Households want hot filled sandwiches for a whole family in one go, so that nobody waits for a second round. The product is an electric sandwich maker: a hinged toaster with two hot plates that shuts over the bread, browns it and bakes its edges together. It stands on a kitchen worktop, meets fat, crumbs, melted cheese and steam, is wiped clean, and goes back into a cupboard with its cord put away. Hands hold it while it is hot. The user must see that it is live and when it is ready.

It sells at a low price, so cost matters a great deal. Volume is 100,000 a year. The maker is a small-appliance firm with its own assembly lines. It buys from toolmakers, foundries, plastics and rubber moulders, press shops, turners, wire formers, glassworks, platers, coaters and stockists of electrical parts.

| Need | Target or limit |
|---|---|
| Sandwiches at once | 4, from slices 100 x 105 x 12 mm, edges sealed |
| Room for a filled sandwich, shut | 15 mm or more |
| Size, shut | 260 wide, 370 deep, 125 high at most |
| Mass with cord | 2.6 kg at most |
| Supply | 230 V, earthed CEE 7/7 plug, 1,500 W at most |
| Ready from cold | within 4 min |
| Hand squeeze at the handle when shutting | 150 N |
| Filling pushing the shut lid open, at the handle | 60 N |
| Force to free the shut lid | 20 N at most, one hand |
| Push on the open lid's handle, base held | 50 N |
| Lid open | stays open; stands on a 10° slope; takes 100 N pressed on the lower plate |
| Cord | 0.75 m or more; 60 N pull |
| Lid openings | 10,000 |
| Safety | IEC 60335-1 and 60335-2-9 |

**Design reasoning**

## What the brief asks of the structure

Four slices of 100 x 105 fix the plates, and the plates fix nearly everything else. The handle lies about 309 mm from a rear hinge, so hand loads grow on their way back. The plates must reach about 200 °C to brown bread, while the handles and shells a few millimetres away stay safe to touch.

## Main choices

| Question | Chosen | Rejected, and why |
|---|---|---|
| Arrangement | two by two, plate 225 x 238 | four in a row: 4 x 100 = 400 mm, over both plan limits |
| Plate wall | 2.5 mm | 4 mm adds 225 x 238 x 1.5 mm, about 0.43 kg for two plates, and passes 2.6 kg |
| Hinge | cast on the plates | on the shells: the 0.75 mm of slack in the hot plates' mounts would let the rims shift |
| Heater | 807 mm loop per plate, 3.9 W/cm² | a straight 200 mm tube: 16 W/cm², and far from the outer pockets |
| Catch | pivoted hook with a spring | a hook flexing 1.6 mm over 17 mm, 2.4 thick: 2% strain at every opening, too much for glass-filled plastic |

## One plate, used twice

Each pocket is about 91 x 97 mm at its mouth. The 100 x 105 slice therefore overlaps the land all round, inside a hollow of 107 x 114. Shut, the lands lie 10 mm apart and pinch two 12 mm slices. The floors lie 20 mm apart, or about 17 over the raised marks.

Each plate has a 36 mm barrel on one side of the middle and a short knuckle on the other. Turned over, the same casting meshes with itself, so one die serves both. Two pins are pressed into the knuckles and turn in the barrels.

At 100° a tail on each hinge lands on the other plate's shelf. By then the lid's weight has passed behind the axis and keeps it open. The stop's lever is only about 6.5 mm, so 50 N at the handle becomes 50 x 309 / 6.5 = 2,400 N. That load calls for ribs under the hinge eyes and hardened pins.

Three wires must reach the lid. Bundled, they measure 2.2 x 2.15 = 4.7 mm, and their 5.8 mm sleeve runs through a 6 mm duct on the hinge axis. Opening mostly twists them, by 100° over 66 mm or 1.5° per mm.

## Heat, and what stops it

Each plate takes 650 W, 1,300 W in all. The 6.5 mm tube lies in a cast channel with lips staked over it, and makes a horseshoe under every pocket. A 200 °C thermostat sits at the plate's centre, 26 mm from the tube's centre line. A 240 °C fuse sits further off, about 37 mm, so that normal cycling should not melt it, which a test must show. With a thermostat on each plate, cold bread below cannot overheat the upper one.

The red lamp shows a live supply behind both fuses. If only the upper fuse melts, the lamp goes dark while the lower plate heats: it must be wired ahead of that fuse. The green one lies across the upper thermostat and lights when its contacts open.

## Keeping 200 °C out of the shells

No screw runs from a plate into a shell. At the rear, a hot screw ends in a plate mount, and a second screw 15 mm away holds the mount to the shell. The 7.6 x 3 mm foot between them resists heat with 0.015 / (0.3 x 22.8e-6) = 2,200 K/W.

At the front, two tongues rest on mica washers and slide under the handle cover. The plate grows 238 x 21.8e-6 x 180 = 0.9 mm, and 1.5 mm is free. A 150 N squeeze puts 92 N on each tongue. With a lever of 5.5 mm and a section of 14 x 2, that gives 54 MPa against about 110 MPa yield at 200 °C.

The flat of a steel shield lies 7.7 mm from each heater, with air behind it and vents under the lower one.

## The latch

The hook reaches 1.6 mm under a ledge in the base handle. The spring gives 22 N on a 4 mm arm, so the thumb, 28.5 mm from the pivot, needs about 3 N to start. With 60 N on the hook and friction of 0.3 it needs 17 N if the ledge bears on the middle of the hook, and about 19 N if only the ledge's edge bears. The latch's pivots press on the upper handle cover, whose rib takes the pull to the screws.

## The cord makes the rear foot

A well under the base holds the terminals and clamp, away from spills. The 0.85 m cord winds round it in two to three turns, and its flanged cover carries the rear pads. They stand 37 mm behind the hinge axis, because the open lid moves the weight back. The whole weight on these pads bends the flange by about 0.7 mm, at 22 x 51 / 177 = 6 MPa.

The base's front legs and two bare legs at its rear corners stand 95 mm from the middle line. With the front legs at 86 and only the cover's pads behind, 22 x 62 / 39 = 35 N on the outer side of a rear pocket would tip the toaster. The bare legs end 1 mm above the worktop, so that it doesn't rock on six feet: from about 40 N there it leans by under 2° and lands on one. Then the plate's side edge bears 22 x 95 / 17.5 = 119 N, and its rear corner 22 x 91 / 19 = 105 N. Leaning, the feet bear on their rims, about 6 mm further out; the lean also takes 3 mm from the weight's lever and adds 2 mm to the corner's, so the corner bears 22 x 94 / 15 = 138 N. A cover wide enough to do this alone would lie under the base's side drains.

## Pieces

| Piece | Material | Process, and what it asks |
|---|---|---|
| Base shell, lid shell | PBT-GF30 V0 | injection moulding: 2.2 wall, drafted posts, thin ribs |
| Cord store | PBT-GF30 V0 | injection moulding: features along one pull |
| Cooking plate, 2 | aluminium A380, PTFE coat | die casting, drilling, tapping: even wall, mostly 3° draft |
| Handle cover, 2 | phenolic | transfer moulding: 3 mm wall, no snaps |
| Plate mount, 4 | PPS-GF40 | injection moulding: stepped parting |
| Hinge pin, 2 | steel 23MnB4, nickel plated | cold heading, knurling, hardening |
| Latch | PA6-GF30 | injection moulding: hook and pivots free in two halves |
| Latch spring | stainless 304 | coiling: 0.8 wire, closed ends |
| Heat shield, 2 | galvanised DX51D | progressive die: holes clear of bends |
| Fuse and wire clip, 4 | stainless 301 | progressive die, tumbling |
| Cord clamp | PA6-GF30 V0 | injection moulding |

At 100,000 a year each shared shape saves a tool. The unit cost isn't worked out yet; it needs quotes. Heaters, thermostats, fuses, lamps, terminal block, corded plug, grommet, mica washers, pads and 38 screws are bought.

## Order of assembly

1. Press and stake the heaters; fit thermostats, fuses, clips and earth rings.
2. Fit shield, mounts and mica washers in each shell.
3. Complete the lid with lamps, latch, spring, upper plate and cover.
4. Lay the wires in the barrels, mesh the plates and press in the pins. This comes before the lower plate enters the base, whose cheeks then cover the pin heads.
5. Seat the lower plate and screw on its cover.
6. From below, connect and clamp the cord, then close the well.

## Check against the brief

The model that follows still lacks the drip edge and the thicker hinge ribs asked for below, and the red lamp's wiring ahead of the upper fuse. It can't be released until it has them.

| Target | Verdict |
|---|---|
| Four sandwiches, sealed | size met; sealing to be tested |
| 15 mm room | met: about 17 over the marks |
| 260 x 370 x 125 | met: 231 x 361 x 113 over the lamp lenses |
| 2.6 kg | met: 2.29 kg plus about 0.05 for the cord |
| 230 V, 1,500 W | met: 1,300 W |
| Ready in 4 min | estimated at 3; to be tested |
| 150 N squeeze | tongues hold, at 54 MPa; shells and the ribs under the mica washers to be tested |
| 60 N on the latch | met: 13 MPa in its bow and 16 in its pivots, of about 100; 18 in the cover, of 50; 7 in the ledge, of 130 |
| Freed with 20 N | 17 to 19 N by sum, a thin margin; to be tested, with a longer thumb lever if it fails |
| 50 N on the open lid | pins about 490 MPa, plate about 100 MPa estimated, too near its hot yield of 110: the hinge ribs must be thickened, then tested |
| Stays open; 10° slope | stop at 100°; starts to tip at an estimated 32°; to be tested |
| 100 N on the lower plate | met by sum: 119 N at the plate's side edge and 138 at its rear corner, after a lean of under 2° onto a bare leg |
| Cord 0.75 m, 60 N | length met, 0.85 m; pull to be tested |
| 10,000 openings | to be tested |
| Held while hot | not shown: the covers bear on the hot tongues, and the plates' edges lie bare; surface heat to be worked out and measured |
| IEC 60335 | missed until fat is kept out of the gap at the rim; then to be tested |

Weak spots, all still open:
- About 6 N on the open handle lifts the front feet. With the rear pads 30 mm further forward it would be 4 N: the handle is 360 mm up, and 22 x 30 / 360 = 1.8 N. Only 9 mm of depth is still free, so the instructions must have the lower handle held while the lid is opened. The buyer must say whether that is enough, or allow more depth.
- The rims fall 0.15 mm each toward the hinge so that the fronts meet first. They gape 0.3 mm at the rear, and pin play can add 0.2. If filling leaks there in baking tests, the fall must shrink.
- Below about 80° the lid falls shut unless held. The brief asks only that it stay open at its stop, and pins and wires leave no room for a spring in the barrels; the instructions must say to lift it all the way. The buyer has yet to agree to that; otherwise the lid needs a brake outside the barrels.
- The shell rim lies 1 mm under the plate's edge with no drip skirt, so fat can creep in. The plate needs a cast drip edge along its sides, hung over a step in the rim but inside the shell's outline, so that no hand brushes hot metal. The rim's band is only 3.5 mm high, and a useful step would leave it too thin: the band's height, the edge's depth and the heat that the edge brings to the plastic have to be worked out together. A spill test, run into the gap at the front cover too, has to show that live parts stay dry.

design.py (build123d, millimetres) builds the pieces and their assembly, and ends with product, the parts list, where each made piece names the folder of its shop programs. Its other words: bodies: what moves as one, the first standing still; joins: how the copies of a body hold; joints: a tree, each at 0 in the pose drawn; after: joints that move first; holds_by: the pair that keeps a setting, or hand, or load; stops: copies that meet at the end of a range; springs: their two ends; cables: drawn only; order: each copy with the way it comes from, and how far; show: about six seconds of the product at work; set: formed after fitting; carries: the load of its use; yearly: how many are made in a year; spec: the ratings, loads, sizes and flows of such a product. Part 1 of 2:

FILE: design.py
from functools import cache
from math import cos, radians, sin, sqrt, tan

from build123d import *


# Both halves are drawn face up, with z = 0 where the plates' rims meet; the upper half is then turned over.
HEIGHT, OPEN = 56, 54
STOP = 100  # the lid's angle at its stop

# Cooking plate
PLATE_W, PLATE_L, PLATE_R, PLATE_WALL, DIE_DRAFT = 225, 238, 9, 2.5, 3
PITCH_X, PITCH_Y, DIVIDER, CELL_R, CELL_SLOPE = 111.5, 118, 2, 7, 12
LAND, FLOOR, POCKET_SLOPE = -5, -10, 25
UNDER, BACK = LAND - PLATE_WALL, FLOOR - PLATE_WALL
BREAD_FOOT, BREAD_HEEL, BREAD_WAIST = (0, -49.5), (44, -43), (40, -12)
BREAD_SHOULDER, BREAD_CROWN, HEEL_R, SHOULDER_R = (51, 35), (0, 48), 10, 19
MARK_PITCH, MARK_L, MARK_H = 23, 66, 1.6
RIM_FALL = 0.15  # the rim falls toward the hinge, so that the plates meet at the front first
TAB_W, SCREW_CLEAR, TAB_SLOT, TAB_SEAT_D = 10, 3.4, 4.4, 7  # the slots let the hot plate grow in width
REAR_TABS, TAB_TOP, TAB_SEAT = [(s * 78, 124) for s in (-1, 1)], -3, -3.8
TONGUES, TONGUE_W, TONGUE_L, TONGUE_TOP = [(s * 76.5, -124.5) for s in (-1, 1)], 14, 16, -5.5  # they slide under the cover as the plate grows
MICA_BORE, MICA_D, MICA_T = 3.2, 7, 6  # a washer on a spigot of the shell carries each tongue

# Plate mount: the hot tab screw ends in it, and a second, cool screw holds it to the shell
MOUNT_L, MOUNT_W, MOUNT_T, MOUNT_Z, MOUNT_STEP = 15, 7.6, 3, -20.5, -14
MOUNT_SCREWS = [(x, y - MOUNT_L) for x, y in REAR_TABS]

# Hinge: a knuckle on one side and a hollow barrel on the other, so that two like plates mesh
HINGE_Y, BARREL_R, BARREL_L, KNUCKLE_END, END_PLAY = 129, 5, 36, 45, 0.8
DUCT_R, EYE_WALL = 3, 2.8
GUSSET_T, GUSSET_END, GUSSET_Z, BARREL_WEB, KNUCKLE_WEB = 2.7, 72, -16.5, -2.5, -1.4  # they carry 50 N at the handle against the stop
TAIL, TAIL_T, SHELF_TOP = 2.6, 1.3, -5.5  # at the lid's stop, each plate's tail lies flat on the end of the other's shelf
SHELF_END = HINGE_Y + BARREL_R * cos(radians(STOP + DIE_DRAFT))
EYE_WALLS = [-KNUCKLE_END + EYE_WALL / 2, -BARREL_L - END_PLAY - EYE_WALL / 2, BARREL_L - 3 * EYE_WALL, BARREL_L - EYE_WALL / 2]
PIN_D, PIN_L, PIN_HEAD_D, PIN_HEAD_H, KNURL_D, KNURL_L = 3.8, 20, 6.5, 1.5, 4.08, 8
KNUCKLE_HOLE, BARREL_HOLE = 4, 4.2  # the pin's knurl is pressed into the knuckle, and its shank floats in the barrel

# Back of the plate
HEATER_D, LOOP_R, SHEATH_END, CHANNEL_END, CHANNEL_W = 6.5, 18, 22, 25, 10.5
LOOP_SIDE, LOOP_WAIST, LOOP_ROWS = 86, 26, (94, 40, -28, -86)  # the heater makes a horseshoe under each pocket
HEATER_Z, HEATER_PIN, HEATER_TAB = BACK - 0.5 - HEATER_D / 2, 12, 10
PUSH_ON_W, PUSH_ON_T = 4.8, 0.8  # push-on tabs 4.8 x 0.8, on heater and thermostat
HEATER_TABS = [(s * (HEATER_PIN + PUSH_ON_W / 2), LOOP_ROWS[0] - HEATER_TAB / 2 + 1, HEATER_Z - 1.2) for s in (1, -1)]
STAKE_H, STAKE_LEAN = 2, 0.5  # the channel's lips
BOSS_Z, EARTH_Z, EARTH_AT, STAT_HOLES = -13, -17, (-14, 109), 24  # disc thermostat with holes 24 apart
STAT_D, STAT_H, STAT_TAB, BRACKET_T, RING_T = 16, 13, 16, 0.6, 0.8
STAT_PRELOAD = 0.3  # the bosses end so far short of the free bracket, which bows and presses the cap on the plate
STAT_BOSSES = [(s * STAT_HOLES / 2, 0) for s in (-1, 1)]
WASHER_T = {3: 0.4, 4: 0.5}  # DIN 6797 A
FUSE_D, FUSE_L, FUSE_LEAD, FUSE_SLEEVE_D, FUSE_SLEEVE_L, FUSE_STOP = 4, 11, 12, 6, 44, 1.5  # the sleeve covers the crimps, and the clip squeezes it by 0.5
FUSE_AT = (0, 64, (UNDER + BOSS_Z) / 2)  # further from the heater than the thermostat is, so that it stays under 200 C
WIRE_D, WIRE_SLEEVE_D, WIRE_AT = 2.2, 5.8, (21, 110, FUSE_AT[2])  # three wires cross the hinge in one sleeve, clipped to each plate
CLIP_T, CLIP_W, CLIP_R, CLIP_HEEL, CLIP_LIP, CLIP_OFFSET = 0.4, 8, 2.4, 4, 4.8, 5.9  # a clip pinches its sleeve against both plate and boss
CLIP_REACH = CLIP_OFFSET + (UNDER - BOSS_Z) / 2
CLIPS = [(x - CLIP_OFFSET, y) for x, y, _ in (FUSE_AT, WIRE_AT)]

# Shells
WALL, DRAFT, RIB, RIB_DRAFT = 2.2, 1, 1.3, 0.6
HALF_W, NOSE, ARCH_R, ARCH_CORNER, REAR_CORNER = 116, -186, 165, 60, 32
BASE_REAR, LID_REAR, LIP_INSET, LIP_BACK = 137, 151, 0.4, 2.2
HANDLE_TOP, RIM, LIP_Z, STEP_Y = -1.5, -8.5, -12, -119.5
SIDE_SLOPE, LEAN, BELLY, BELLY_Y, BELLY_R, EDGE_R = 21, 6.5, -42, 10, 700, 12
GRIP_HALF, GRIP_REAR, GRIP_END, GRIP_FRONT, GRIP_R, GRIP_NOTCH = 67, -132, -146, -167, 6, 114
GRIP_SPLAY, GRIP_DRAFT, GRIP_EDGE, SCOOP_Z, SCOOP_SLOPE = 8, 1.5, 3, -13, 39
POST_D, PILOT, SCREW_L, LONG_SCREW_L = 5.8, 2.4, 9.5, 13  # for thread-forming screws of 2.9
LEGS, LEG_D, LEG_SLOPE, PAD_D, PAD_H = [(s * 95, -107) for s in (-1, 1)], 15, 8, 12, 2
PROPS = [(s * 95, 105) for s in (-1, 1)]  # bare legs that end just above the worktop, and catch a push on the plate's side
SOLE = -HEIGHT + PAD_H / 2
CHEEK_X, CHEEK_T, LID_CHEEK_X = 48.4, 2.4, 52
GUARD_Y, GUARD_Z = 117, BACK - 1.5  # finger guard behind the plate
VENT_W, VENT_L, VENT_PITCH, VENTS = 2.5, 24, 10, 10  # in the base, under its shield
DRAIN_L, DRAIN_PITCH, DRAINS = 12, 68, 3  # they empty the trough behind the guard
LAMP_Y, LAMP_PITCH, LAMP_HOLE, LAMP_L, LAMP_SEAT = -30, 24, 8, 20, -53
POD_W, POD_L, POD_R, POD_SLOPE = 56, 30, 14, 55  # a pod on the lid gives the lamps room behind the shield
LAMPS = [(s * LAMP_PITCH / 2, LAMP_Y) for s in (-1, 1)]

# Handle cover
COVER_T, COVER_GAP, SEAT_D, SEAT_DEPTH = 3, 0.25, 6.6, 2.2
COVER_BACK, GROWTH = HANDLE_TOP - COVER_T, 1  # the cover stands back by what the hot plate grows in length
GRIP_SCREWS, CORNER_SCREWS = [(s * 40, -170.5) for s in (-1, 1)], [(s * 89.5, -132) for s in (-1, 1)]
COVER_SCREWS, COVER_BOSS = GRIP_SCREWS + CORNER_SCREWS, COVER_BACK - 1  # its bosses stand on the shell's posts
BEAM_Y, BEAM_W, BEAM_H, BEAM_DRAFT = -171.5, 3, 2.8, 3  # a rib on the back carries the latch's pull to the screws
HANDLE_RIBS = [(55, -168, RIB, 30, COVER_BACK), (93, CORNER_SCREWS[0][1], 50, RIB, LIP_Z)]  # x, y, width, length, top

# Latch, in the lid's frame
LATCH_W, LATCH_T, LATCH_SWING, HOOK, HOOK_PLAY = 32, 2.4, 12, 1.8, 0.5
RECESS_W, LEDGE_Y, LEDGE_Z, LEDGE_DEPTH = 35, -179, -10, 4
LATCH_TOP, LATCH_BOW, LATCH_KNEE, LATCH_TIP = (-180.2, -15.4), (-186, -2), (-182.6, 14.5), (-182.4, 22)
TIP_T, TIP_LAND, TIP_LEAD = 1.8, 0.9, 2  # the tip is bevelled on the inside, so that it finds the ledge's front
PIVOT_Y, PIVOT_Z, STUB_D, STUB_L, EAR_T = -177, COVER_BACK - 2, 3.6, 3.5, 2.4
SPRING_D, SPRING_WIRE, SPRING_Y, SPRING_Z, SPRING_L, SPRING_FREE = 4.5, 0.8, -180, -10.5, 10, 12.2
NOTCH_Y = PIVOT_Y + Vector(LATCH_TOP[0] - PIVOT_Y, LATCH_TOP[1] - PIVOT_Z).rotate(Axis.Z, LATCH_SWING).X

# Heat shield
SHIELD_T, SHIELD_W, SHIELD_L, SHIELD_Z = 0.3, 184, 196, -27.5
SHIELD_FLANGE, SHIELD_BEND, SHIELD_R, STRIP_CORNER = 5, 60, 1, 1.5
SHIELD_SCREWS = [(s * 75, t * 35) for s in (-1, 1) for t in (-1, 1)]

# Cord store: the cord winds round a well under the base, whose flanged cover is the rear foot
WELL_W, WELL_L, WELL_Y, WELL_R, WELL_WALL, WELL_ROOF = 90, 50, 90, 12, 2, -34
STORE_W, STORE_FRONT, STORE_REAR, STORE_R, STORE_T, STORE_SEAT = 124, 53, 176, 12, 3, 2.6
STORE_TOP, STORE_BOSS = SOLE + STORE_T, SOLE + STORE_T + 2
STORE_SCREWS, REAR_PADS = [(s * 35, 77) for s in (-1, 1)], [(s * 52, 166) for s in (-1, 1)]  # the pads stand behind the hinge

# In the well, which opens downward: cord clamp, terminal block, and a collared hole for the wires
CORD_D, CORD_X, CORD_Z, CORD_HOLE = 6.5, 22, -42, 10
CLAMP_Y, CLAMP_SPAN, CLAMP_W, CLAMP_T, CORD_BITE = 102, 17, 10, 3.5, 0.75  # clamp and saddle each bite into the cord
CLAMP_Z = CORD_Z - CORD_D / 2
CLAMP_SCREWS = [(CORD_X + s * CLAMP_SPAN / 2, CLAMP_Y) for s in (-1, 1)]
BLOCK_X, BLOCK_Y, BLOCK_W, BLOCK_H, POLE_PITCH, PEG_D = -10, 86, 17, 14, 10, 3
BLOCK_PEGS = [(BLOCK_X, BLOCK_Y + s * POLE_PITCH / 2) for s in (-1, 1)]
COLLAR_AT, COLLAR_BORE, COLLAR_D, COLLAR_TOP = (-28, 107), 7, 10, -28.5
WELL_REAR = WELL_Y + WELL_L / 2 + (CORD_Z - STORE_TOP) * tan(radians(RIB_DRAFT))

CUT, COMMON, ABOVE, BELOW = Mode.SUBTRACT, Mode.INTERSECT, (Align.CENTER, Align.CENTER, Align.MIN), (Align.CENTER, Align.CENTER, Align.MAX)


def level(z):
    return Plane.XY.offset(z)


def block(x, y, w, l, z0, z1, draft=DRAFT, r=0):
    """A block w x l at z0 that narrows toward z1 by its draft, or widens if that is negative."""
    grow = -abs(z1 - z0) * tan(radians(draft))
    with BuildPart() as p:
        for z, g in ((z0, 0), (z1, grow)):
            with BuildSketch(level(z)), Locations((x, y)):
                RectangleRounded(w + 2 * g, l + 2 * g, r + g) if r else Rectangle(w + 2 * g, l + 2 * g)
        loft(ruled=True)
    return p.part


def cones(spots, d, z0, z1, draft=DRAFT):
    """Round bosses or core pins, d across at z0, that widen toward z1."""
    ends = [d / 2, d / 2 + abs(z1 - z0) * tan(radians(draft))][:: 1 if z1 > z0 else -1]
    with BuildPart() as p, Locations([(x, y, min(z0, z1)) for x, y in spots]):
        Cone(*ends, abs(z1 - z0), align=ABOVE) if draft else Cylinder(d / 2, abs(z1 - z0), align=ABOVE)
    return p.part


def bread(grow=0):
    """The outline of a pocket: a slice of tin loaf."""
    with BuildSketch() as s:
        with BuildLine():
            left = lambda p: (-p[0], p[1])
            ThreePointArc(left(BREAD_HEEL), BREAD_FOOT, BREAD_HEEL)
            ThreePointArc(BREAD_HEEL, BREAD_WAIST, BREAD_SHOULDER)
            ThreePointArc(BREAD_SHOULDER, BREAD_CROWN, left(BREAD_SHOULDER))
            ThreePointArc(left(BREAD_SHOULDER), left(BREAD_WAIST), left(BREAD_HEEL))
        make_face()
        fillet(s.vertices().group_by(Axis.Y)[0], HEEL_R)
        fillet(s.vertices().group_by(Axis.Y)[-1], SHOULDER_R)
        if grow:
            offset(amount=grow)
    return s.sketch


def cell():
    """The hollow for one sandwich: a land, and in it a pocket with three ridges."""
    wheel = MARK_L**2 / (8 * MARK_H)
    with BuildPart() as p:
        add(block(0, 0, PITCH_X - DIVIDER, PITCH_Y - DIVIDER, 0, LAND, CELL_SLOPE, CELL_R))
        fillet(p.edges().group_by(Axis.Z)[0], 1)
        with BuildSketch(level(LAND)):
            add(bread())
        extrude(amount=FLOOR - LAND, taper=POCKET_SLOPE)
        fillet(p.edges().group_by(Axis.Z)[0], 3)
        fillet(p.faces().filter_by(Plane.XY).sort_by(Axis.Z)[1].inner_wires()[0].edges(), 2.5)
        for x, h in ((-MARK_PITCH, 0.9 * MARK_H), (0, MARK_H), (MARK_PITCH, 0.9 * MARK_H)):
            axis = Axis((0, 0, FLOOR - wheel), (1, 0, 0))
            with BuildSketch(Plane.XZ, mode=Mode.PRIVATE) as ridge:
                Polygon((x - 3.5, FLOOR + h - 2.8), (x + 3.5, FLOOR + h - 2.8), (x, FLOOR + h + 0.2), align=None)
                fillet(ridge.vertices().sort_by(Axis.Y)[-1], 0.8)
            revolve(ridge.sketch.rotate(axis, -7), axis, 14, mode=CUT)
    return p.part


def along_loop(end, *section):
    """A bar along the heater's loop, which is open for +-end at the rear. Its section is a circle's radius, or rows of (half width, z)."""
    y, second, third, front = LOOP_ROWS
    right = [(end, y), (LOOP_SIDE, y), (LOOP_SIDE, second), (LOOP_WAIST, second), (LOOP_WAIST, third), (LOOP_SIDE, third), (LOOP_SIDE, front)]
    with BuildPart() as p:
        with BuildLine(level(HEATER_Z)) as path:
            FilletPolyline(*right, *[(-u, v) for u, v in right[::-1]], radius=LOOP_R)
        with BuildSketch(Plane.YZ.offset(end)):
            if len(section) == 1:
                with Locations((y, HEATER_Z)):
                    Circle(section[0])
            else:
                Polygon(*[(y + w, z) for w, z in section], *[(y - w, z) for w, z in section[::-1]], align=None)
        sweep(path=path.line)
    return p.part


def hinge_bar(x0, x1, duct=False):
    """A length of the hinge's barrel with its tail and drafted ends, or of the duct in it, which opens to the plate's back."""
    r, front = (DUCT_R, 6.5) if duct else (BARREL_R, 7.5)
    a = radians(DIE_DRAFT)
    rear = (r * cos(a), r * sin(a))
    tip = Vector(rear) + Vector(TAIL, 0).rotate(Axis.Z, 90 - STOP)
    with BuildPart() as p:
        with BuildSketch(Plane.YZ), Locations((HINGE_Y, 0)):
            with BuildLine(mode=Mode.PRIVATE) as line:
                knee = [(-r - 0.2, -3.5), (-front + 0.2, -5.5)] if duct else [(-r - 0.05, -0.3), (-front + 0.3, BARREL_WEB + 0.2)]
                tail = [] if duct else [tip + (0.1, -TAIL_T), tip]
                Polyline((-rear[0], rear[1]), *knee, (-front, UNDER), (r + 0.4, UNDER), *tail, rear)
                ThreePointArc(rear, (0, r), (-rear[0], rear[1]))
            add(Face(line.wire()))
        extrude(amount=KNUCKLE_END + 1, both=True)
        add(block((x0 + x1) / 2, HINGE_Y, x1 - x0 - 0.25, 30, BARREL_R, UNDER - 1, -1.5), mode=COMMON)
    return p.part


@cache
def ducts():
    """The hollows between the hinge's eyes, and a groove that cores the knuckle's web."""
    starts, ends = [EYE_WALLS[0], -2 - EYE_WALL / 2, EYE_WALLS[2]], EYE_WALLS[1:]
    groove = block((starts[0] + ends[0]) / 2, HINGE_Y - 7, ends[0] - starts[0] - EYE_WALL, 9, UNDER, KNUCKLE_WEB - PLATE_WALL, DIE_DRAFT)
    return [hinge_bar(x0 + EYE_WALL / 2, x1 - EYE_WALL / 2, True) for x0, x1 in zip(starts, ends)] + [groove]


def gusset():
    """A rib from under an eye of the hinge to the back of a pocket."""
    with BuildPart() as p:
        with BuildSketch(Plane.YZ):
            Polygon((GUSSET_END, UNDER), (GUSSET_END, BACK + 0.5), (HINGE_Y - 27, GUSSET_Z), (HINGE_Y - 6, GUSSET_Z), (HINGE_Y - 0.5, UNDER - 1.3), (HINGE_Y + 2, UNDER), align=None)
        extrude(amount=GUSSET_T, both=True)
        add(block(0, HINGE_Y, GUSSET_T, PLATE_L, UNDER, GUSSET_Z - 1, 2), mode=COMMON)
    return p.part


def lips(staked):
    """The channel's lips: upright as cast, then staked over the heater."""
    r, end, draft = HEATER_D / 2, HEATER_Z - STAKE_H, STAKE_H * tan(radians(DIE_DRAFT))
    with BuildPart() as p:
        add(along_loop(CHANNEL_END, (CHANNEL_W / 2 - (STAKE_LEAN if staked else draft), end), (CHANNEL_W / 2, HEATER_Z)))
        add(along_loop(CHANNEL_END, r) if staked else along_loop(CHANNEL_END, (r + draft, end), (r, HEATER_Z)), mode=CUT)
    return p.solids()


def bridge_cores():
    """Slots that core the channel where it bridges from pocket to pocket; under the pockets the heater lies in a full groove."""
    with BuildPart() as p:
        add(along_loop(CHANNEL_END, (2.2, HEATER_Z), (1.6, UNDER)))
        with BuildSketch(level(UNDER + 1)), GridLocations(PITCH_X, PITCH_Y, 2, 2):
            add(bread())
        extrude(amount=HEATER_Z - UNDER - 2, taper=POCKET_SLOPE, mode=CUT)
    return p.solids()

@cache
def plate_body():
    """The plate before its holes are drilled, without the lips."""
    root = CHANNEL_W / 2 + (UNDER - HEATER_Z) * tan(radians(DIE_DRAFT))
    with BuildPart() as bulge:
        add(block(0, 0, PITCH_X - 4, PITCH_Y - 4, UNDER, LAND, 0))
        with BuildSketch(level(UNDER)):
            add(bread(PLATE_WALL * tan(radians(45 - POCKET_SLOPE / 2))))
        extrude(amount=BACK - UNDER, taper=POCKET_SLOPE)
        fillet(bulge.edges().group_by(Axis.Z)[0], 4.5)
        fillet(bulge.faces().filter_by(Plane.XY).sort_by(Axis.Z)[1].inner_wires()[0].edges(), 0.8)
    with BuildPart() as p:
        add(block(0, 0, PLATE_W, PLATE_L, UNDER, 0, DIE_DRAFT, PLATE_R))
        split(bisect_by=Plane((0, -PLATE_L / 2, 0), z_dir=(0, RIM_FALL, PLATE_L)), keep=Keep.BOTTOM)
        # heater channel
        add(along_loop(CHANNEL_END, (CHANNEL_W / 2, HEATER_Z), (root, UNDER - 0.8), (root + 0.8, UNDER)))
        add(bridge_cores(), mode=CUT)
        with Locations([(x, 0) for x in EYE_WALLS]):
            add(gusset())
        with GridLocations(PITCH_X, PITCH_Y, 2, 2):
            add(bulge.part)
            add(cell(), mode=CUT)
        add(along_loop(CHANNEL_END, HEATER_D / 2), mode=CUT)
        fillet(p.faces().sort_by(Axis.Z)[-1].edges(), 0.5)
        # rear tabs, front tongues, and the shelf whose end stops the other plate's tail
        edge = PLATE_L / 2 - 1
        with BuildSketch(level(UNDER)), Locations(REAR_TABS):
            Circle(TAB_W / 2)
            Rectangle(TAB_W, REAR_TABS[0][1] - edge, align=(Align.CENTER, Align.MAX))
        extrude(amount=TAB_TOP - UNDER, taper=DIE_DRAFT)
        add(cones(REAR_TABS, TAB_SEAT_D, TAB_SEAT, TAB_TOP, 10), mode=CUT)
        add([block(*at, TAB_SLOT, SCREW_CLEAR, UNDER, TAB_SEAT, -DIE_DRAFT, 1.5) for at in REAR_TABS], mode=CUT)
        add([block(x, y + 3, TONGUE_W, TONGUE_L, UNDER, TONGUE_TOP, DIE_DRAFT, 3) for x, y in TONGUES])
        add(block(0, (edge + SHELF_END) / 2, 2 * KNUCKLE_END + 1, SHELF_END - edge, UNDER, SHELF_TOP, 0))
        # barrel and knuckle, each on a web
        for x0, x1, top in ((END_PLAY / 2, BARREL_L, BARREL_WEB), (-KNUCKLE_END, -BARREL_L - END_PLAY, KNUCKLE_WEB)):
            add(hinge_bar(x0, x1))
            add(block((x0 + x1) / 2, HINGE_Y - 7.75, x1 - x0 - 0.2, 7.5, UNDER, top, DIE_DRAFT))
        add(ducts(), mode=CUT)
        # bosses for thermostat, clips and earth
        add(cones(STAT_BOSSES + CLIPS, 6, BOSS_Z, UNDER, DIE_DRAFT))
        add(cones([EARTH_AT], 8, EARTH_Z, UNDER, DIE_DRAFT))
        # the sleeved fuse lies between two low stops, and its wires pass over them
        with Locations(FUSE_AT[:2]), GridLocations(0, FUSE_SLEEVE_L + PLATE_WALL + 0.6, 1, 2):
            add(block(0, 0, FUSE_SLEEVE_D, PLATE_WALL, UNDER, UNDER - FUSE_STOP, DIE_DRAFT, 0.8))
    return p.part


# Tapped holes in the plate's back: place, thread, depth of thread, depth of the drilled hole
TAPPED = [((*at, BOSS_Z), 3, 5.1, 5.9) for at in STAT_BOSSES + CLIPS] + [((*EARTH_AT, EARTH_Z), 4, 7.8, 8.9)]
TAP_DRILL = {3: 2.5, 4: 3.3}
# Pin holes: the x where the drill enters, its way, its size, its depth
EYES = [(-KNUCKLE_END - 1, 1, KNUCKLE_HOLE, KNUCKLE_END - BARREL_L + 2), (BARREL_L + 1, -1, BARREL_HOLE, 3.5 * EYE_WALL + 2)]


def make_cooking_plate(staked=True):
    with BuildPart() as p:
        add(plate_body())
        add(lips(staked))
        for at, d, thread, depth in TAPPED:
            with Locations(at):
                Cylinder(d / 2, thread, align=ABOVE, mode=CUT)
                Cylinder(TAP_DRILL[d] / 2, depth, align=ABOVE, mode=CUT)
        for x, way, d, depth in EYES:
            with Locations(Plane((x, HINGE_Y, 0), z_dir=(way, 0, 0))):
                Cylinder(d / 2, depth, align=ABOVE, mode=CUT)
    return p.part

def plan(rear, inset=0, nose=NOSE):
    """A shell seen from above: an arch, straight sides and round rear corners."""
    half, r = HALF_W - inset, ARCH_R - inset
    spring = nose + ARCH_R - sqrt(r**2 - half**2)
    with BuildSketch() as s:
        with BuildLine():
            ThreePointArc((-half, spring), (0, nose + inset), (half, spring))
            Polyline((half, spring), (half, rear - inset), (-half, rear - inset), (-half, spring))
        make_face()
        fillet(s.vertices().group_by(Axis.Y)[0], ARCH_CORNER - inset)
        fillet(s.vertices().group_by(Axis.Y)[-1], REAR_CORNER - inset)
    return s.sketch


def grip(grow=0, rear=GRIP_REAR):
    """The finger opening of a handle."""
    half = GRIP_HALF - (rear - GRIP_END) * tan(radians(GRIP_SPLAY))
    with BuildSketch() as s:
        with BuildLine():
            ThreePointArc((-GRIP_HALF, GRIP_END), (0, GRIP_FRONT), (GRIP_HALF, GRIP_END))
            Polyline((GRIP_HALF, GRIP_END), (half, rear), (-half, rear), (-GRIP_HALF, GRIP_END))
        make_face()
        fillet(s.vertices(), GRIP_R)
        if grow:
            offset(amount=grow)
    return s.sketch


def cover_outline(grow=0):
    """The cover lies flush between the handle's wall and the lip of its finger opening."""
    inset = WALL + COVER_T * tan(radians(SIDE_SLOPE)) + 2 * COVER_GAP
    with BuildSketch() as s:
        add(plan(BASE_REAR, inset - grow, NOSE - 0.3))
        with Locations((0, STEP_Y - GROWTH + grow)):
            Rectangle(300, 300, align=(Align.CENTER, Align.MIN), mode=CUT)
        add(grip(1 + COVER_GAP - grow), mode=CUT)
        with Locations((0, GRIP_REAR)):
            RectangleRounded(GRIP_NOTCH - 2 * grow, 2 * (WALL + 0.6 - grow), 1, mode=CUT)
        with Locations((0, PIVOT_Y - grow)):
            RectangleRounded(RECESS_W - 2 * grow, 20, 1.5 - grow, align=(Align.CENTER, Align.MAX), mode=CUT)
    return s.sketch


@cache
def hull(base, inset):
    """The outside of the base or the lid as a solid, or what lies inset under its skin."""
    rear, deep = BASE_REAR if base else LID_REAR, BELLY - 3
    slope, side = tan(radians(SIDE_SLOPE)), inset / cos(radians(SIDE_SLOPE))
    with BuildPart() as p:
        with BuildSketch(level(HANDLE_TOP)):
            add(plan(rear, side))
        with BuildSketch(level(deep)), Locations((0, -LEAN)):
            add(plan(rear, side + (HANDLE_TOP - deep) * slope))
        loft(ruled=True)
        with BuildSketch(Plane.YZ), Locations((BELLY_Y, BELLY + BELLY_R)):
            Circle(BELLY_R - inset)
        extrude(amount=HALF_W + 1, both=True, mode=COMMON)
        fillet(p.faces().sort_by(Axis.Z)[0].edges(), EDGE_R - inset)
        if not inset:
            add(lip(rear))
        # the finger opening, whose rear wall slopes away into a scoop
        knee = SCOOP_Z + inset / 2
        for z, draft, back in ((0, GRIP_DRAFT, 0), (knee, GRIP_DRAFT, 0), (deep, 2 * GRIP_DRAFT, (knee - deep) / tan(radians(SCOOP_SLOPE)))):
            with BuildSketch(level(z)):
                add(grip(inset + (HANDLE_TOP - z) * tan(radians(draft)), GRIP_REAR + back))
        loft(ruled=True, mode=CUT)
        fillet(p.faces().sort_by(SortBy.AREA)[-2:].sort_by(Axis.Z)[0].inner_wires()[0].edges(), GRIP_EDGE - inset)
        if base:
            add(cones(LEGS + PROPS, LEG_D - 2 * inset, SOLE + 1.3 * inset, LIP_Z - 8, LEG_SLOPE))
            # the well, open below
            if not inset:
                add(block(0, WELL_Y, WELL_W, WELL_L, STORE_TOP, SHIELD_Z, -RIB_DRAFT, WELL_R))
            grow = inset - WELL_WALL
            add(block(0, WELL_Y, WELL_W + 2 * grow, WELL_L + 2 * grow, STORE_TOP, WELL_ROOF + inset, RIB_DRAFT, WELL_R + grow), mode=CUT)
            # the latch's recess, and the deeper one under its ledge
            add(block(0, LEDGE_Y + inset - 10, RECESS_W + 2 * inset, 20, HANDLE_TOP + 1, BELLY, -DRAFT), mode=CUT)
            add(block(0, LEDGE_Y + LEDGE_DEPTH + inset - 10, RECESS_W + 1 + 2 * inset, 20, LEDGE_Z + inset, BELLY, -DRAFT), mode=CUT)
        else:
            grow = -inset * tan(radians(45 - POD_SLOPE / 2))
            add(block(0, LAMP_Y, POD_W + 2 * grow, POD_L + 2 * grow, LAMP_SEAT + inset, SHIELD_Z - 5, -POD_SLOPE, POD_R + grow))
            fillet(p.edges().group_by(Axis.Z)[0], EDGE_R - inset)
    return p.part


def lip(rear):
    """The band round the rim, which runs out in the handle."""
    with BuildPart() as p:
        with BuildSketch(level(HANDLE_TOP - 0.5)):
            add(plan(rear - LIP_BACK + LIP_INSET, LIP_INSET, NOSE + 7))
        extrude(amount=LIP_Z - HANDLE_TOP + 0.5, taper=DRAFT)
        fillet(p.edges().group_by(Axis.Z)[0], 1.5)
    return p.part


def above_rim():
    """What lies above the rim behind the handle, where the plate shows."""
    with BuildPart() as p:
        with BuildSketch(Plane.YZ):
            Polygon((STEP_Y + 0.3, RIM), (250, RIM), (250, 0), (STEP_Y, 0), align=None)
        extrude(amount=200, both=True)
    return p.part


def shell(base, inside):
    """A hollow shell with screw posts, ribs and finger guard."""
    posts = [(MOUNT_SCREWS, MOUNT_Z), (COVER_SCREWS, COVER_BOSS), (SHIELD_SCREWS, SHIELD_Z)]
    with BuildPart() as fittings:
        for spots, top in posts:
            add(cones(spots, POST_D, top, SOLE, RIB_DRAFT))
        for s in (-1, 1):
            for x, y, w, l, top in HANDLE_RIBS:
                add(block(s * x, y, w, l, top, BELLY, -RIB_DRAFT))
        # a spigot on crossed ribs for each mica washer
        add(cones(TONGUES, MICA_BORE - 0.4, UNDER - MICA_T / 2, BELLY, RIB_DRAFT))
        for at in TONGUES:
            add([block(*at, w, l, UNDER - MICA_T, BELLY, -RIB_DRAFT) for w, l in ((MICA_D + 1, RIB), (RIB, MICA_D + 1))])
        add(block(0, GUARD_Y, 2 * HALF_W, RIB, GUARD_Z, BELLY, -RIB_DRAFT))
        for x0, x1 in (EYE_WALLS[:2], EYE_WALLS[2:]):  # notches for the gussets
            add(block((x0 + x1) / 2, GUARD_Y, x1 - x0 + GUSSET_T + 3, 4, GUSSET_Z - 1.5, RIM, -3), mode=CUT)
        for x, _ in REAR_TABS:  # notches that carry and key the plate mounts
            add(block(x, GUARD_Y, MOUNT_W + 0.4, 4, MOUNT_Z, RIM, -DRAFT), mode=CUT)
        add(inside)
        for spots, top in posts:
            add(cones(spots, PILOT, top, SOLE, -RIB_DRAFT), mode=CUT)
        add(hull(base, WALL / 2), mode=COMMON)
    with BuildPart() as p:
        add(hull(base, 0))
        add(hull(base, WALL), mode=CUT)
        add(above_rim(), mode=CUT)
        with BuildSketch(level(COVER_BACK)):
            add(cover_outline(COVER_GAP))
        extrude(amount=COVER_T + 1, mode=CUT)
        add(fittings.part)
    return p.part


def make_base_shell():
    with BuildPart() as cheek:
        with BuildSketch(Plane.YZ):
            Polygon((HINGE_Y - 8, RIM), (HINGE_Y + 5, RIM), (HINGE_Y + 4.5, BARREL_R), (HINGE_Y - 7, BARREL_R), align=None)
        extrude(amount=HALF_W, both=True)
        fillet(cheek.edges().filter_by(Axis.X).group_by(Axis.Z)[-1], 4)
    roots = [block(s * CHEEK_X, HINGE_Y, CHEEK_T, 16, RIM, BELLY, -RIB_DRAFT) for s in (-1, 1)]
    with BuildPart() as p:
        add(shell(True, roots))
        for s in (-1, 1):  # the cheeks cover the hinge pins' heads
            add(cheek.part & block(s * CHEEK_X, HINGE_Y, CHEEK_T, 30, RIM, BARREL_R + 1, RIB_DRAFT))
        with BuildSketch(level(BELLY - 1)), Locations((0, BELLY_Y)), GridLocations(VENT_PITCH, 0, VENTS, 1):
            SlotOverall(VENT_L, VENT_W, rotation=90)
        extrude(amount=2 * WALL, mode=CUT)
        with GridLocations(DRAIN_PITCH, 0, DRAINS, 1):
            add(block(0, GUARD_Y + RIB + VENT_W / 2, DRAIN_L, VENT_W, MOUNT_Z, BELLY, RIB_DRAFT, 1), mode=CUT)
        add(cones(LEGS, PAD_D + 0.4, SOLE + PAD_H / 2, SOLE, 5), mode=CUT)
        # in the well: the cord's saddle, posts, the block's pegs, the wires' collar and the grommet's notch
        add(block(CORD_X, CLAMP_Y, CLAMP_SPAN, 2, CORD_Z + CORD_D / 2 - CORD_BITE, WELL_ROOF, -DRAFT))
        for spots, end in ((CLAMP_SCREWS, CLAMP_Z), (STORE_SCREWS, STORE_BOSS)):
            add(cones(spots, POST_D, end, WELL_ROOF, RIB_DRAFT))
            add(cones(spots, PILOT, end, WELL_ROOF, -RIB_DRAFT), mode=CUT)
        add(cones(BLOCK_PEGS, PEG_D, WELL_ROOF - 0.7 * BLOCK_H, WELL_ROOF, RIB_DRAFT))
        add(cones([COLLAR_AT], COLLAR_D, COLLAR_TOP, WELL_ROOF + 1))
        add(cones([COLLAR_AT], COLLAR_BORE, WELL_ROOF, COLLAR_TOP), mode=CUT)
        with BuildSketch(Plane.XZ.offset(-WELL_REAR)), Locations((CORD_X, CORD_Z)):
            Circle(CORD_HOLE / 2)
            Trapezoid(CORD_HOLE + 0.4, CORD_Z - STORE_TOP, 90 - 1.5 * DRAFT, align=(Align.CENTER, Align.MAX))
        extrude(amount=WALL + 1, both=True, mode=CUT)
    return p.part


def make_cord_store():
    """The well's cover: a flange that keeps the wound cord on, and carries the rear pads."""
    with BuildPart() as p:
        add(block(0, (STORE_FRONT + STORE_REAR) / 2, STORE_W, STORE_REAR - STORE_FRONT, STORE_TOP, SOLE, DRAFT, STORE_R))
        fillet(p.edges().group_by(Axis.Z)[0], 0.8)
        # a tongue closes the grommet's notch, and a rib keeps the terminal block on its pegs
        add(block(CORD_X, WELL_REAR - WALL / 2, CORD_HOLE - 0.4, WELL_WALL, STORE_TOP, CORD_Z - CORD_HOLE / 2))
        add(block(BLOCK_X, BLOCK_Y, 1.8, 2 * POLE_PITCH, STORE_TOP, WELL_ROOF - BLOCK_H - 0.1))
        add(cones(STORE_SCREWS, SEAT_D + 3, STORE_BOSS, STORE_TOP, 10))
        add(cones(STORE_SCREWS, SEAT_D, SOLE + STORE_SEAT, SOLE, 3), mode=CUT)
        add(cones(STORE_SCREWS, SCREW_CLEAR, STORE_BOSS, SOLE, 0), mode=CUT)
        add(cones(REAR_PADS, PAD_D + 0.4, SOLE + PAD_H / 2, SOLE, 5), mode=CUT)
        # a slot in the rear edge grips the cord's last turn, and another drains the well
        add(block(0, STORE_REAR, CORD_D - 0.5, 4 * CORD_D, STORE_TOP, SOLE, -DRAFT, 2.5), mode=CUT)
        add(block(CORD_X / 2, STORE_SCREWS[0][1] - 5, DRAIN_L, VENT_W, STORE_TOP, SOLE, -DRAFT, 1), mode=CUT)
    return p.part


def mount_step():
    """What is cut from under the mount's head, where the shell's rear wall rises."""
    return block(0, 3, 2 * MOUNT_W, 10, MOUNT_STEP, MOUNT_Z - 1, -3)


def make_plate_mount():
    with BuildPart() as p:
        add(block(0, -MOUNT_L / 2 - 2, MOUNT_W, MOUNT_L + 4, MOUNT_Z, MOUNT_Z + MOUNT_T, DRAFT, 2))
        add(block(0, -1.1, MOUNT_W - 0.6, 8.8, MOUNT_Z, UNDER, DRAFT, 2.5))
        add(mount_step(), mode=CUT)
        add(cones([(0, 0)], PILOT, UNDER, MOUNT_STEP, -RIB_DRAFT), mode=CUT)
        with Locations((0, -MOUNT_L, MOUNT_Z)):
            Hole(SCREW_CLEAR / 2)
    return p.part


def latch_notch():
    return block(0, NOTCH_Y - 10, LATCH_W + 1, 20, LATCH_TOP[1] - 2, 0, -DRAFT)


def make_lid_shell():
    under_beam = COVER_BACK - BEAM_H - 0.5
    cradle = block(0, SPRING_Y + SPRING_L - 0.5, 2 * SPRING_D, 3, under_beam, BELLY, -DRAFT)
    cheeks = [block(s * LID_CHEEK_X, (GUARD_Y + LID_REAR) / 2, 1.8, LID_REAR - GUARD_Y, RIM, BELLY, -RIB_DRAFT) for s in (-1, 1)]
    # the cover is the latch's stop: its rib is keyed in the bearings, and lies against their rear flanks
    way = block(0, BEAM_Y - COVER_GAP / 2, 2 * LATCH_W, BEAM_W + COVER_GAP, COVER_BACK, under_beam, BEAM_DRAFT)
    bearings = [block(s * (LATCH_W + STUB_L + 1) / 2, PIVOT_Y, EAR_T, 22, COVER_BACK, BELLY, -RIB_DRAFT).cut(way) for s in (-1, 1)]
    with BuildPart() as p:
        add(shell(False, [cradle, *cheeks, *bearings]))
        add(latch_notch(), mode=CUT)
        # seats for the latch's stubs and its spring
        with BuildSketch(Plane.YZ), Locations((PIVOT_Y, PIVOT_Z + 2)):
            SlotCenterToCenter(4, STUB_D + 0.3, rotation=90)
        extrude(amount=LATCH_W / 2 + STUB_L + 1, both=True, mode=CUT)
        with BuildSketch(Plane.XZ.offset(-SPRING_Y - SPRING_L)), Locations((0, SPRING_Z + 2)):
            SlotCenterToCenter(4, SPRING_D + 0.4, rotation=90)
        extrude(amount=5, mode=CUT)
        add(cones(LAMPS, LAMP_HOLE, LAMP_SEAT + WALL + 1, LAMP_SEAT, 0), mode=CUT)
    return p.part

def make_handle_cover():
    with BuildPart() as p:
        with BuildSketch(level(COVER_BACK)):
            add(cover_outline())
        extrude(amount=COVER_T)
        add(block(0, BEAM_Y, 2 * GRIP_SCREWS[1][0] - POST_D - 1.5, BEAM_W, COVER_BACK, COVER_BACK - BEAM_H, BEAM_DRAFT))
        add(cones(COVER_SCREWS, SEAT_D + 3, COVER_BOSS, COVER_BACK, 10))
        add(cones(COVER_SCREWS, SEAT_D, HANDLE_TOP - SEAT_DEPTH, HANDLE_TOP, 3), mode=CUT)
        add(cones(COVER_SCREWS, SCREW_CLEAR, COVER_BOSS, HANDLE_TOP, 0), mode=CUT)
        # a pad holds each tongue of the plate down, and a lug guides it
        add(cones(TONGUES, POST_D, TONGUE_TOP, COVER_BACK, 10))
        with GridLocations(2 * TONGUES[1][0] - TONGUE_W - 2.8, 0, 2, 1):
            add(block(0, TONGUES[0][1], 2.2, 5, COVER_BACK, UNDER + 0.5, 3))
    return p.part


def latch_sides(w=LATCH_W):
    """What lies between two faces w apart at the pivot, which draw together toward the front."""
    with BuildPart() as p:
        with BuildSketch(), Locations((0, PIVOT_Y + 3)):
            Trapezoid(w, 15, 90 - DRAFT, align=(Align.CENTER, Align.MIN), rotation=180)
        extrude(amount=80, both=True)
    return p.part


def make_latch():
    (ty, tz), (by, bz), (ky, kz), (py, pz), t, catch = LATCH_TOP, LATCH_BOW, LATCH_KNEE, LATCH_TIP, LATCH_T, HOOK_PLAY - LEDGE_Z
    with BuildPart() as p:
        # ears that carry the stubs; their heels rest on the cover's edge
        with BuildSketch(Plane.YZ):
            Polygon((by + 2, PIVOT_Z - 2.3), (PIVOT_Y, PIVOT_Z - STUB_D / 2), (PIVOT_Y, HANDLE_TOP - 0.8), (by + 1, HANDLE_TOP - 0.5), align=None)
        extrude(amount=LATCH_W, both=True)
        add(latch_sides(LATCH_W - 2 * EAR_T), mode=CUT)
        # a rib between the ears carries the spring's push
        with BuildSketch(Plane.YZ):
            Polygon((by + 2, PIVOT_Z - 2.8), (SPRING_Y, PIVOT_Z - 2.2), (SPRING_Y, PIVOT_Z - 0.4), (by + 2, PIVOT_Z - 0.3), align=None)
        extrude(amount=LATCH_W, both=True)
        # the bow, with its hook and lead-in
        with BuildSketch(Plane.YZ):
            with BuildLine():
                Spline(LATCH_TOP, (by + 1.5, bz - 7.5), LATCH_BOW, (by + 1.5, bz + 8), LATCH_KNEE)
                Polyline(LATCH_KNEE, LATCH_TIP, (py + TIP_LAND, pz), (py + TIP_T, pz - TIP_LEAD), (ky + t, kz + 2.5), (LEDGE_Y + HOOK, catch + 0.9), (LEDGE_Y + HOOK, catch), (ky + t - 1.2, catch - 0.05))
                Spline((ky + t - 1.2, catch - 0.05), (by + t, bz), (by + t + 1.2, bz - 6.5), (ty, tz + 3))
                Line((ty, tz + 3), LATCH_TOP)
            make_face()
        extrude(amount=LATCH_W, both=True)
        add(latch_sides(), mode=COMMON)
        with BuildSketch(Plane.XZ):
            with BuildLine():
                ThreePointArc((-LATCH_W / 2, kz), (0, pz - 0.2), (LATCH_W / 2, kz))
                Polyline((LATCH_W / 2, kz), (LATCH_W / 2, pz + 1), (-LATCH_W / 2, pz + 1), (-LATCH_W / 2, kz))
            make_face()
        extrude(amount=-NOSE + 5, mode=CUT)
        with Locations([Location((s * (LATCH_W + STUB_L - EAR_T) / 2, PIVOT_Y, PIVOT_Z), (0, 90, 0)) for s in (-1, 1)]):
            Cylinder(STUB_D / 2, STUB_L + EAR_T)
        with Locations(Plane((0, SPRING_Y, SPRING_Z), z_dir=(0, 1, 0))):
            Cylinder(SPRING_D / 2, 2.3, align=BELOW)
            Cone(1.35, 1, 4, align=ABOVE)
    return p.part


def make_latch_spring():
    with BuildPart() as p:
        Cylinder(SPRING_D / 2, SPRING_L, align=ABOVE)
        Cylinder(SPRING_D / 2 - SPRING_WIRE, SPRING_L, align=ABOVE, mode=CUT)
    return p.part


def turned(*profile):
    """A round piece from its (radius, z) outline."""
    with BuildPart() as p:
        with BuildSketch(Plane.XZ):
            Polygon(*profile, align=None)
        revolve(axis=Axis.Z)
    return p.part


PIN_PROFILE = [(0, -PIN_L), (PIN_D / 2 - 0.4, -PIN_L), (PIN_D / 2, 0.7 - PIN_L), (PIN_D / 2, -KNURL_L - 0.4), (KNURL_D / 2, -KNURL_L), (KNURL_D / 2, 0),
               (PIN_HEAD_D / 2, 0), (PIN_HEAD_D / 2, PIN_HEAD_H - 0.4), (PIN_HEAD_D / 2 - 0.4, PIN_HEAD_H), (0, PIN_HEAD_H)]


def make_hinge_pin():
    return turned(*PIN_PROFILE)


def strip(y0, y1, t, r, angle, flange, width, ends):
    """A flat from y0 to y1 on z = 0, with a flange bent up at each of the ends named (-1, 1)."""
    with BuildPart() as p:
        with Locations((0, (y0 + y1) / 2)):
            Box(width, y1 - y0, t, align=ABOVE)
        for s in ends:
            y = y1 if s > 0 else y0
            axis = Axis((0, y, t + r), (s, 0, 0))
            edge = p.faces().sort_by(Axis.Y)[-(s > 0)]
            revolve(edge, axis, angle)
            extrude(edge.rotate(axis, angle), flange)
        corners = p.edges().filter_by(lambda e: abs(e.length - t) < 1e-4)
        fillet(corners.filter_by(lambda e: e.center().Z > flange / 2 or (-1 not in ends and e.center().Y < y0 + t)), STRIP_CORNER)
    return p.part


def make_heat_shield():
    with BuildPart() as p:
        add(strip(-SHIELD_L / 2, SHIELD_L / 2, SHIELD_T, SHIELD_R, SHIELD_BEND, SHIELD_FLANGE, SHIELD_W, (-1, 1)))
        with Locations(SHIELD_SCREWS):
            Hole(SCREW_CLEAR / 2)
    return p.part


def make_fuse_clip():
    with BuildPart() as p:
        add(strip(-CLIP_HEEL, CLIP_REACH - CLIP_R, CLIP_T, CLIP_R, 90, CLIP_LIP - CLIP_R, CLIP_W, (1,)))
        Hole(SCREW_CLEAR / 2)
    return p.part


def make_cord_clamp():
    with BuildPart() as p:
        add(block(0, 0, CLAMP_SPAN + CLAMP_W, CLAMP_W, 0, CLAMP_T, 2, 4))
        add(block(0, 0, CORD_D + 2, 2.4, 0, -CORD_BITE, 20))
        with GridLocations(CLAMP_SPAN, 0, 2, 1):
            Hole(SCREW_CLEAR / 2)
    return p.part

# Bought parts: their outsides only
def make_heater():
    with BuildPart() as p:
        add(along_loop(SHEATH_END, HEATER_D / 2))
        with Locations([Plane((s * SHEATH_END, LOOP_ROWS[0], HEATER_Z), z_dir=(-s, 0, 0)) for s in (-1, 1)]):
            Cylinder(2.4, 3, align=ABOVE)
            Cylinder(1, SHEATH_END - HEATER_PIN, align=ABOVE)
        with Locations(HEATER_TABS):
            Box(PUSH_ON_W, HEATER_TAB, PUSH_ON_T)
    return p.part


def make_thermostat():
    """As fitted: its bracket is bowed between the body and the two ears."""
    ear, end = STAT_D / 2 + 1, STAT_HOLES / 2 + 3.5
    bow = [(-end, BOSS_Z), (-ear, BOSS_Z), (0, BOSS_Z - STAT_PRELOAD), (ear, BOSS_Z), (end, BOSS_Z)]
    with BuildPart() as p:
        with BuildSketch(Plane.XZ):
            Polygon(*bow, *[(x, z - BRACKET_T) for x, z in bow[::-1]], align=None)
        extrude(amount=STAT_D, both=True)
        with BuildSketch():
            Circle(ear + 1)
            SlotOverall(2 * end - 0.2, 7)
            with Locations(STAT_BOSSES):
                Circle(SCREW_CLEAR / 2, mode=CUT)
        extrude(amount=2 * BOSS_Z, mode=COMMON)
        with Locations((0, 0, UNDER)):
            Cylinder(STAT_D / 2, STAT_H, align=BELOW)
        with Locations((0, 0, UNDER - STAT_H + 1)):
            Box(PUSH_ON_W, 2 * STAT_TAB, PUSH_ON_T)
    return p.part


def make_thermal_fuse():
    r, end, lead = FUSE_D / 2, FUSE_L / 2, FUSE_L / 2 + FUSE_LEAD
    return turned((0, -lead), (0.5, -lead), (0.5, -end), (r, -end), (r, end), (0.5, end), (0.5, lead), (0, lead))


def make_lamp():
    r = LAMP_HOLE / 2
    return turned((0, -3.5), (2.5, -3), (r + 1, -1), (r + 1, 0), (r - 0.1, 0), (r - 0.1, WALL + 0.05), (r + 0.35, WALL + 0.05), (r - 0.4, WALL + 3), (r - 0.4, LAMP_L), (0, LAMP_L))


def make_terminal_block():
    with BuildPart() as p:
        Box(BLOCK_W, 3 * POLE_PITCH - 2, BLOCK_H, align=BELOW)
        with GridLocations(0, POLE_PITCH, 1, 2):
            Hole(SCREW_CLEAR / 2)
    return p.part


def make_earth_ring():
    with BuildPart() as p:
        Cylinder(4, RING_T, align=ABOVE)
        with Locations((6, 0, 0)):
            Box(6, 3.6, RING_T, align=ABOVE)
        with Locations((9, 0, 0)):
            Box(5, 4, 3, align=ABOVE)
        Hole(2.15)
    return p.part


def make_lock_washer(d):
    with BuildPart() as p:
        Cylinder(d, WASHER_T[d], align=ABOVE)
        Hole(0.535 * d)
        with PolarLocations(d, 2 * d):
            Box(0.45 * d, d / 4, 2, mode=CUT)
    return p.part


def make_tube(bore, d, length):
    """A thick washer, or a soft sleeve before it is pinched, about its middle."""
    with BuildPart() as p:
        Cylinder(d / 2, length)
        Hole(bore / 2)
    return p.part


def make_cord_grommet():
    r, bore = CORD_HOLE / 2, CORD_D / 2
    return turned((bore, -WALL - 2), (r + 0.5, -WALL - 2), (r + 1.2, -WALL - 0.2), (r, -WALL - 0.2), (r, 0.2), (r + 2, 0.2), (r + 2, 2), (r, 3), (bore + 1, 16), (bore, 16))


def make_plug():
    with BuildPart() as p:
        add(turned((0, 0), (5, 0), (6, 14), (15, 26), (18.5, 36), (18.5, 54), (0, 54)))
        with Locations((0, 0, 54)), GridLocations(0, 19, 1, 2):
            Cylinder(2.4, 19, align=ABOVE)  # CEE 7/7: pins 4.8 at 19 centres
    return p.part


def make_foot_pad():
    return turned((0, 0), (PAD_D / 2, 0), (PAD_D / 2 - 0.4 * PAD_H, -PAD_H), (0, -PAD_H))


def make_screw(d, length, head_d, head_h, point):
    """A pan head screw with a cross recess."""
    with BuildPart() as p:
        add(turned((0, -length), (d / 2 - min(point, 1.15), -length), (d / 2, point - length), (d / 2, 0), (head_d / 2, 0), (head_d / 2, 0.5 * head_h), (0.33 * head_d, head_h), (0, head_h)))
        with BuildSketch(level(head_h)):
            Rectangle(d, 0.25 * d)
            Rectangle(0.25 * d, d)
        extrude(amount=-0.6 * head_h, mode=CUT)
    return p.part


BASE = Pos(0, 0, HEIGHT)
LID = Pos(0, HINGE_Y, HEIGHT) * Rot(-OPEN, 0, 0) * Rot(0, 180, 0) * Pos(0, -HINGE_Y, 0)
HALVES, OVER = (BASE, LID), Rot(0, 180, 0)
PLUG_AT = (70, 265, 18.5)

if __name__ == "__main__":
    plate, cover, pin, shield, heater = make_cooking_plate(), make_handle_cover(), make_hinge_pin(), make_heat_shield(), make_heater()
    clip, fuse, sleeve, mica = make_fuse_clip(), make_thermal_fuse(), make_tube(FUSE_D - 0.2, FUSE_SLEEVE_D, FUSE_SLEEVE_L), make_tube(MICA_BORE, MICA_D, MICA_T)
    mount, thermostat, lamp, ring, pad = make_plate_mount(), make_thermostat(), make_lamp(), make_earth_ring(), make_foot_pad()
    tapping, long_tapping = [make_screw(2.9, length, 5.5, 2.4, 2.3) for length in (SCREW_L, LONG_SCREW_L)]
    m3, m4, washer3, washer4 = make_screw(3, 5, 5.6, 2.4, 0.35), make_screw(4, 8, 8, 3.1, 0.45), make_lock_washer(3), make_lock_washer(4)
    assembly = Compound(children=[
        BASE * make_base_shell(),  # Base shell-1
        LID * make_lid_shell(),  # Lid shell-1
        BASE * make_cord_store(),  # Cord store-1
        *[half * plate for half in HALVES],  # Cooking plate
        *[half * cover for half in HALVES],  # Handle cover
        *[half * Pos(*at) * mount for half in HALVES for at in REAR_TABS],  # Plate mount
        *[half * Pos(-KNUCKLE_END - 0.1, HINGE_Y, 0) * Rot(0, -90, 0) * pin for half in HALVES],  # Hinge pin
        LID * make_latch(),  # Latch-1
        LID * Pos(0, SPRING_Y, SPRING_Z) * Rot(-90, 0, 0) * make_latch_spring(),  # Latch spring-1
        *[half * Pos(0, 0, SHIELD_Z) * shield for half in HALVES],  # Heat shield
        *[half * Pos(*CLIPS[0], BOSS_Z - CLIP_T) * Rot(0, 0, -90) * clip for half in HALVES],  # Fuse clip
        *[half * Pos(*CLIPS[1], BOSS_Z - CLIP_T) * Rot(0, 0, -90) * clip for half in HALVES],  # Wire clip
        BASE * Pos(CORD_X, CLAMP_Y, CLAMP_Z) * OVER * make_cord_clamp(),  # Cord clamp-1
        *[half * heater for half in HALVES],  # Heater
        *[half * thermostat for half in HALVES],  # Thermostat
        *[half * Pos(FUSE_AT) * Rot(90, 0, 0) * fuse for half in HALVES],  # Thermal fuse
        *[half * Pos(FUSE_AT) * Rot(90, 0, 0) * sleeve for half in HALVES],  # Fuse sleeve
        LID * Pos(*LAMPS[1], LAMP_SEAT) * lamp,  # Power lamp-1
        LID * Pos(*LAMPS[0], LAMP_SEAT) * lamp,  # Ready lamp-1
        BASE * Pos(BLOCK_X, BLOCK_Y, WELL_ROOF) * make_terminal_block(),  # Terminal block-1
        *[half * Pos(*EARTH_AT, EARTH_Z) * OVER * Rot(0, 0, 180) * ring for half in HALVES],  # Earth ring
        *[half * Pos(*EARTH_AT, EARTH_Z - RING_T) * OVER * washer4 for half in HALVES],  # Earth washer
        *[half * Pos(*at, BOSS_Z - CLIP_T) * OVER * washer3 for half in HALVES for at in CLIPS],  # Clip washer
        *[half * Pos(*at, BOSS_Z - BRACKET_T) * OVER * washer3 for half in HALVES for at in STAT_BOSSES],  # Thermostat washer
        *[half * Pos(*at, UNDER - MICA_T / 2) * mica for half in HALVES for at in TONGUES],  # Mica washer
        BASE * Pos(CORD_X, WELL_REAR, CORD_Z) * Rot(-90, 0, 0) * make_cord_grommet(),  # Cord grommet-1
        Pos(PLUG_AT) * Rot(0, -90, 0) * make_plug(),  # Plug-1
        *[Pos(x, y, PAD_H) * pad for x, y in LEGS + REAR_PADS],  # Foot pad
        *[half * Pos(*at, HANDLE_TOP - SEAT_DEPTH) * tapping for half in HALVES for at in COVER_SCREWS],  # Cover screw
        *[half * Pos(*at, TAB_SEAT) * long_tapping for half in HALVES for at in REAR_TABS],  # Plate screw
        *[half * Pos(*at, MOUNT_Z + MOUNT_T) * tapping for half in HALVES for at in MOUNT_SCREWS],  # Mount screw
        *[half * Pos(*at, SHIELD_Z + SHIELD_T) * tapping for half in HALVES for at in SHIELD_SCREWS],  # Shield screw
        *[BASE * Pos(*at, CLAMP_Z - CLAMP_T) * OVER * long_tapping for at in CLAMP_SCREWS],  # Clamp screw
        *[BASE * Pos(*at, SOLE + STORE_SEAT) * OVER * tapping for at in STORE_SCREWS],  # Store screw
        *[half * Pos(*at, BOSS_Z - BRACKET_T - WASHER_T[3]) * OVER * m3 for half in HALVES for at in STAT_BOSSES],  # Thermostat screw
        *[half * Pos(*at, BOSS_Z - CLIP_T - WASHER_T[3]) * OVER * m3 for half in HALVES for at in CLIPS],  # Clip screw
        *[half * Pos(*EARTH_AT, EARTH_Z - RING_T - WASHER_T[4]) * OVER * m4 for half in HALVES],  # Earth screw
    ])


def place(half, *point):
    return tuple((half * Pos(*point)).position)


def copies(name, *numbers):
    return [f"{name}-{n}" for n in numbers]
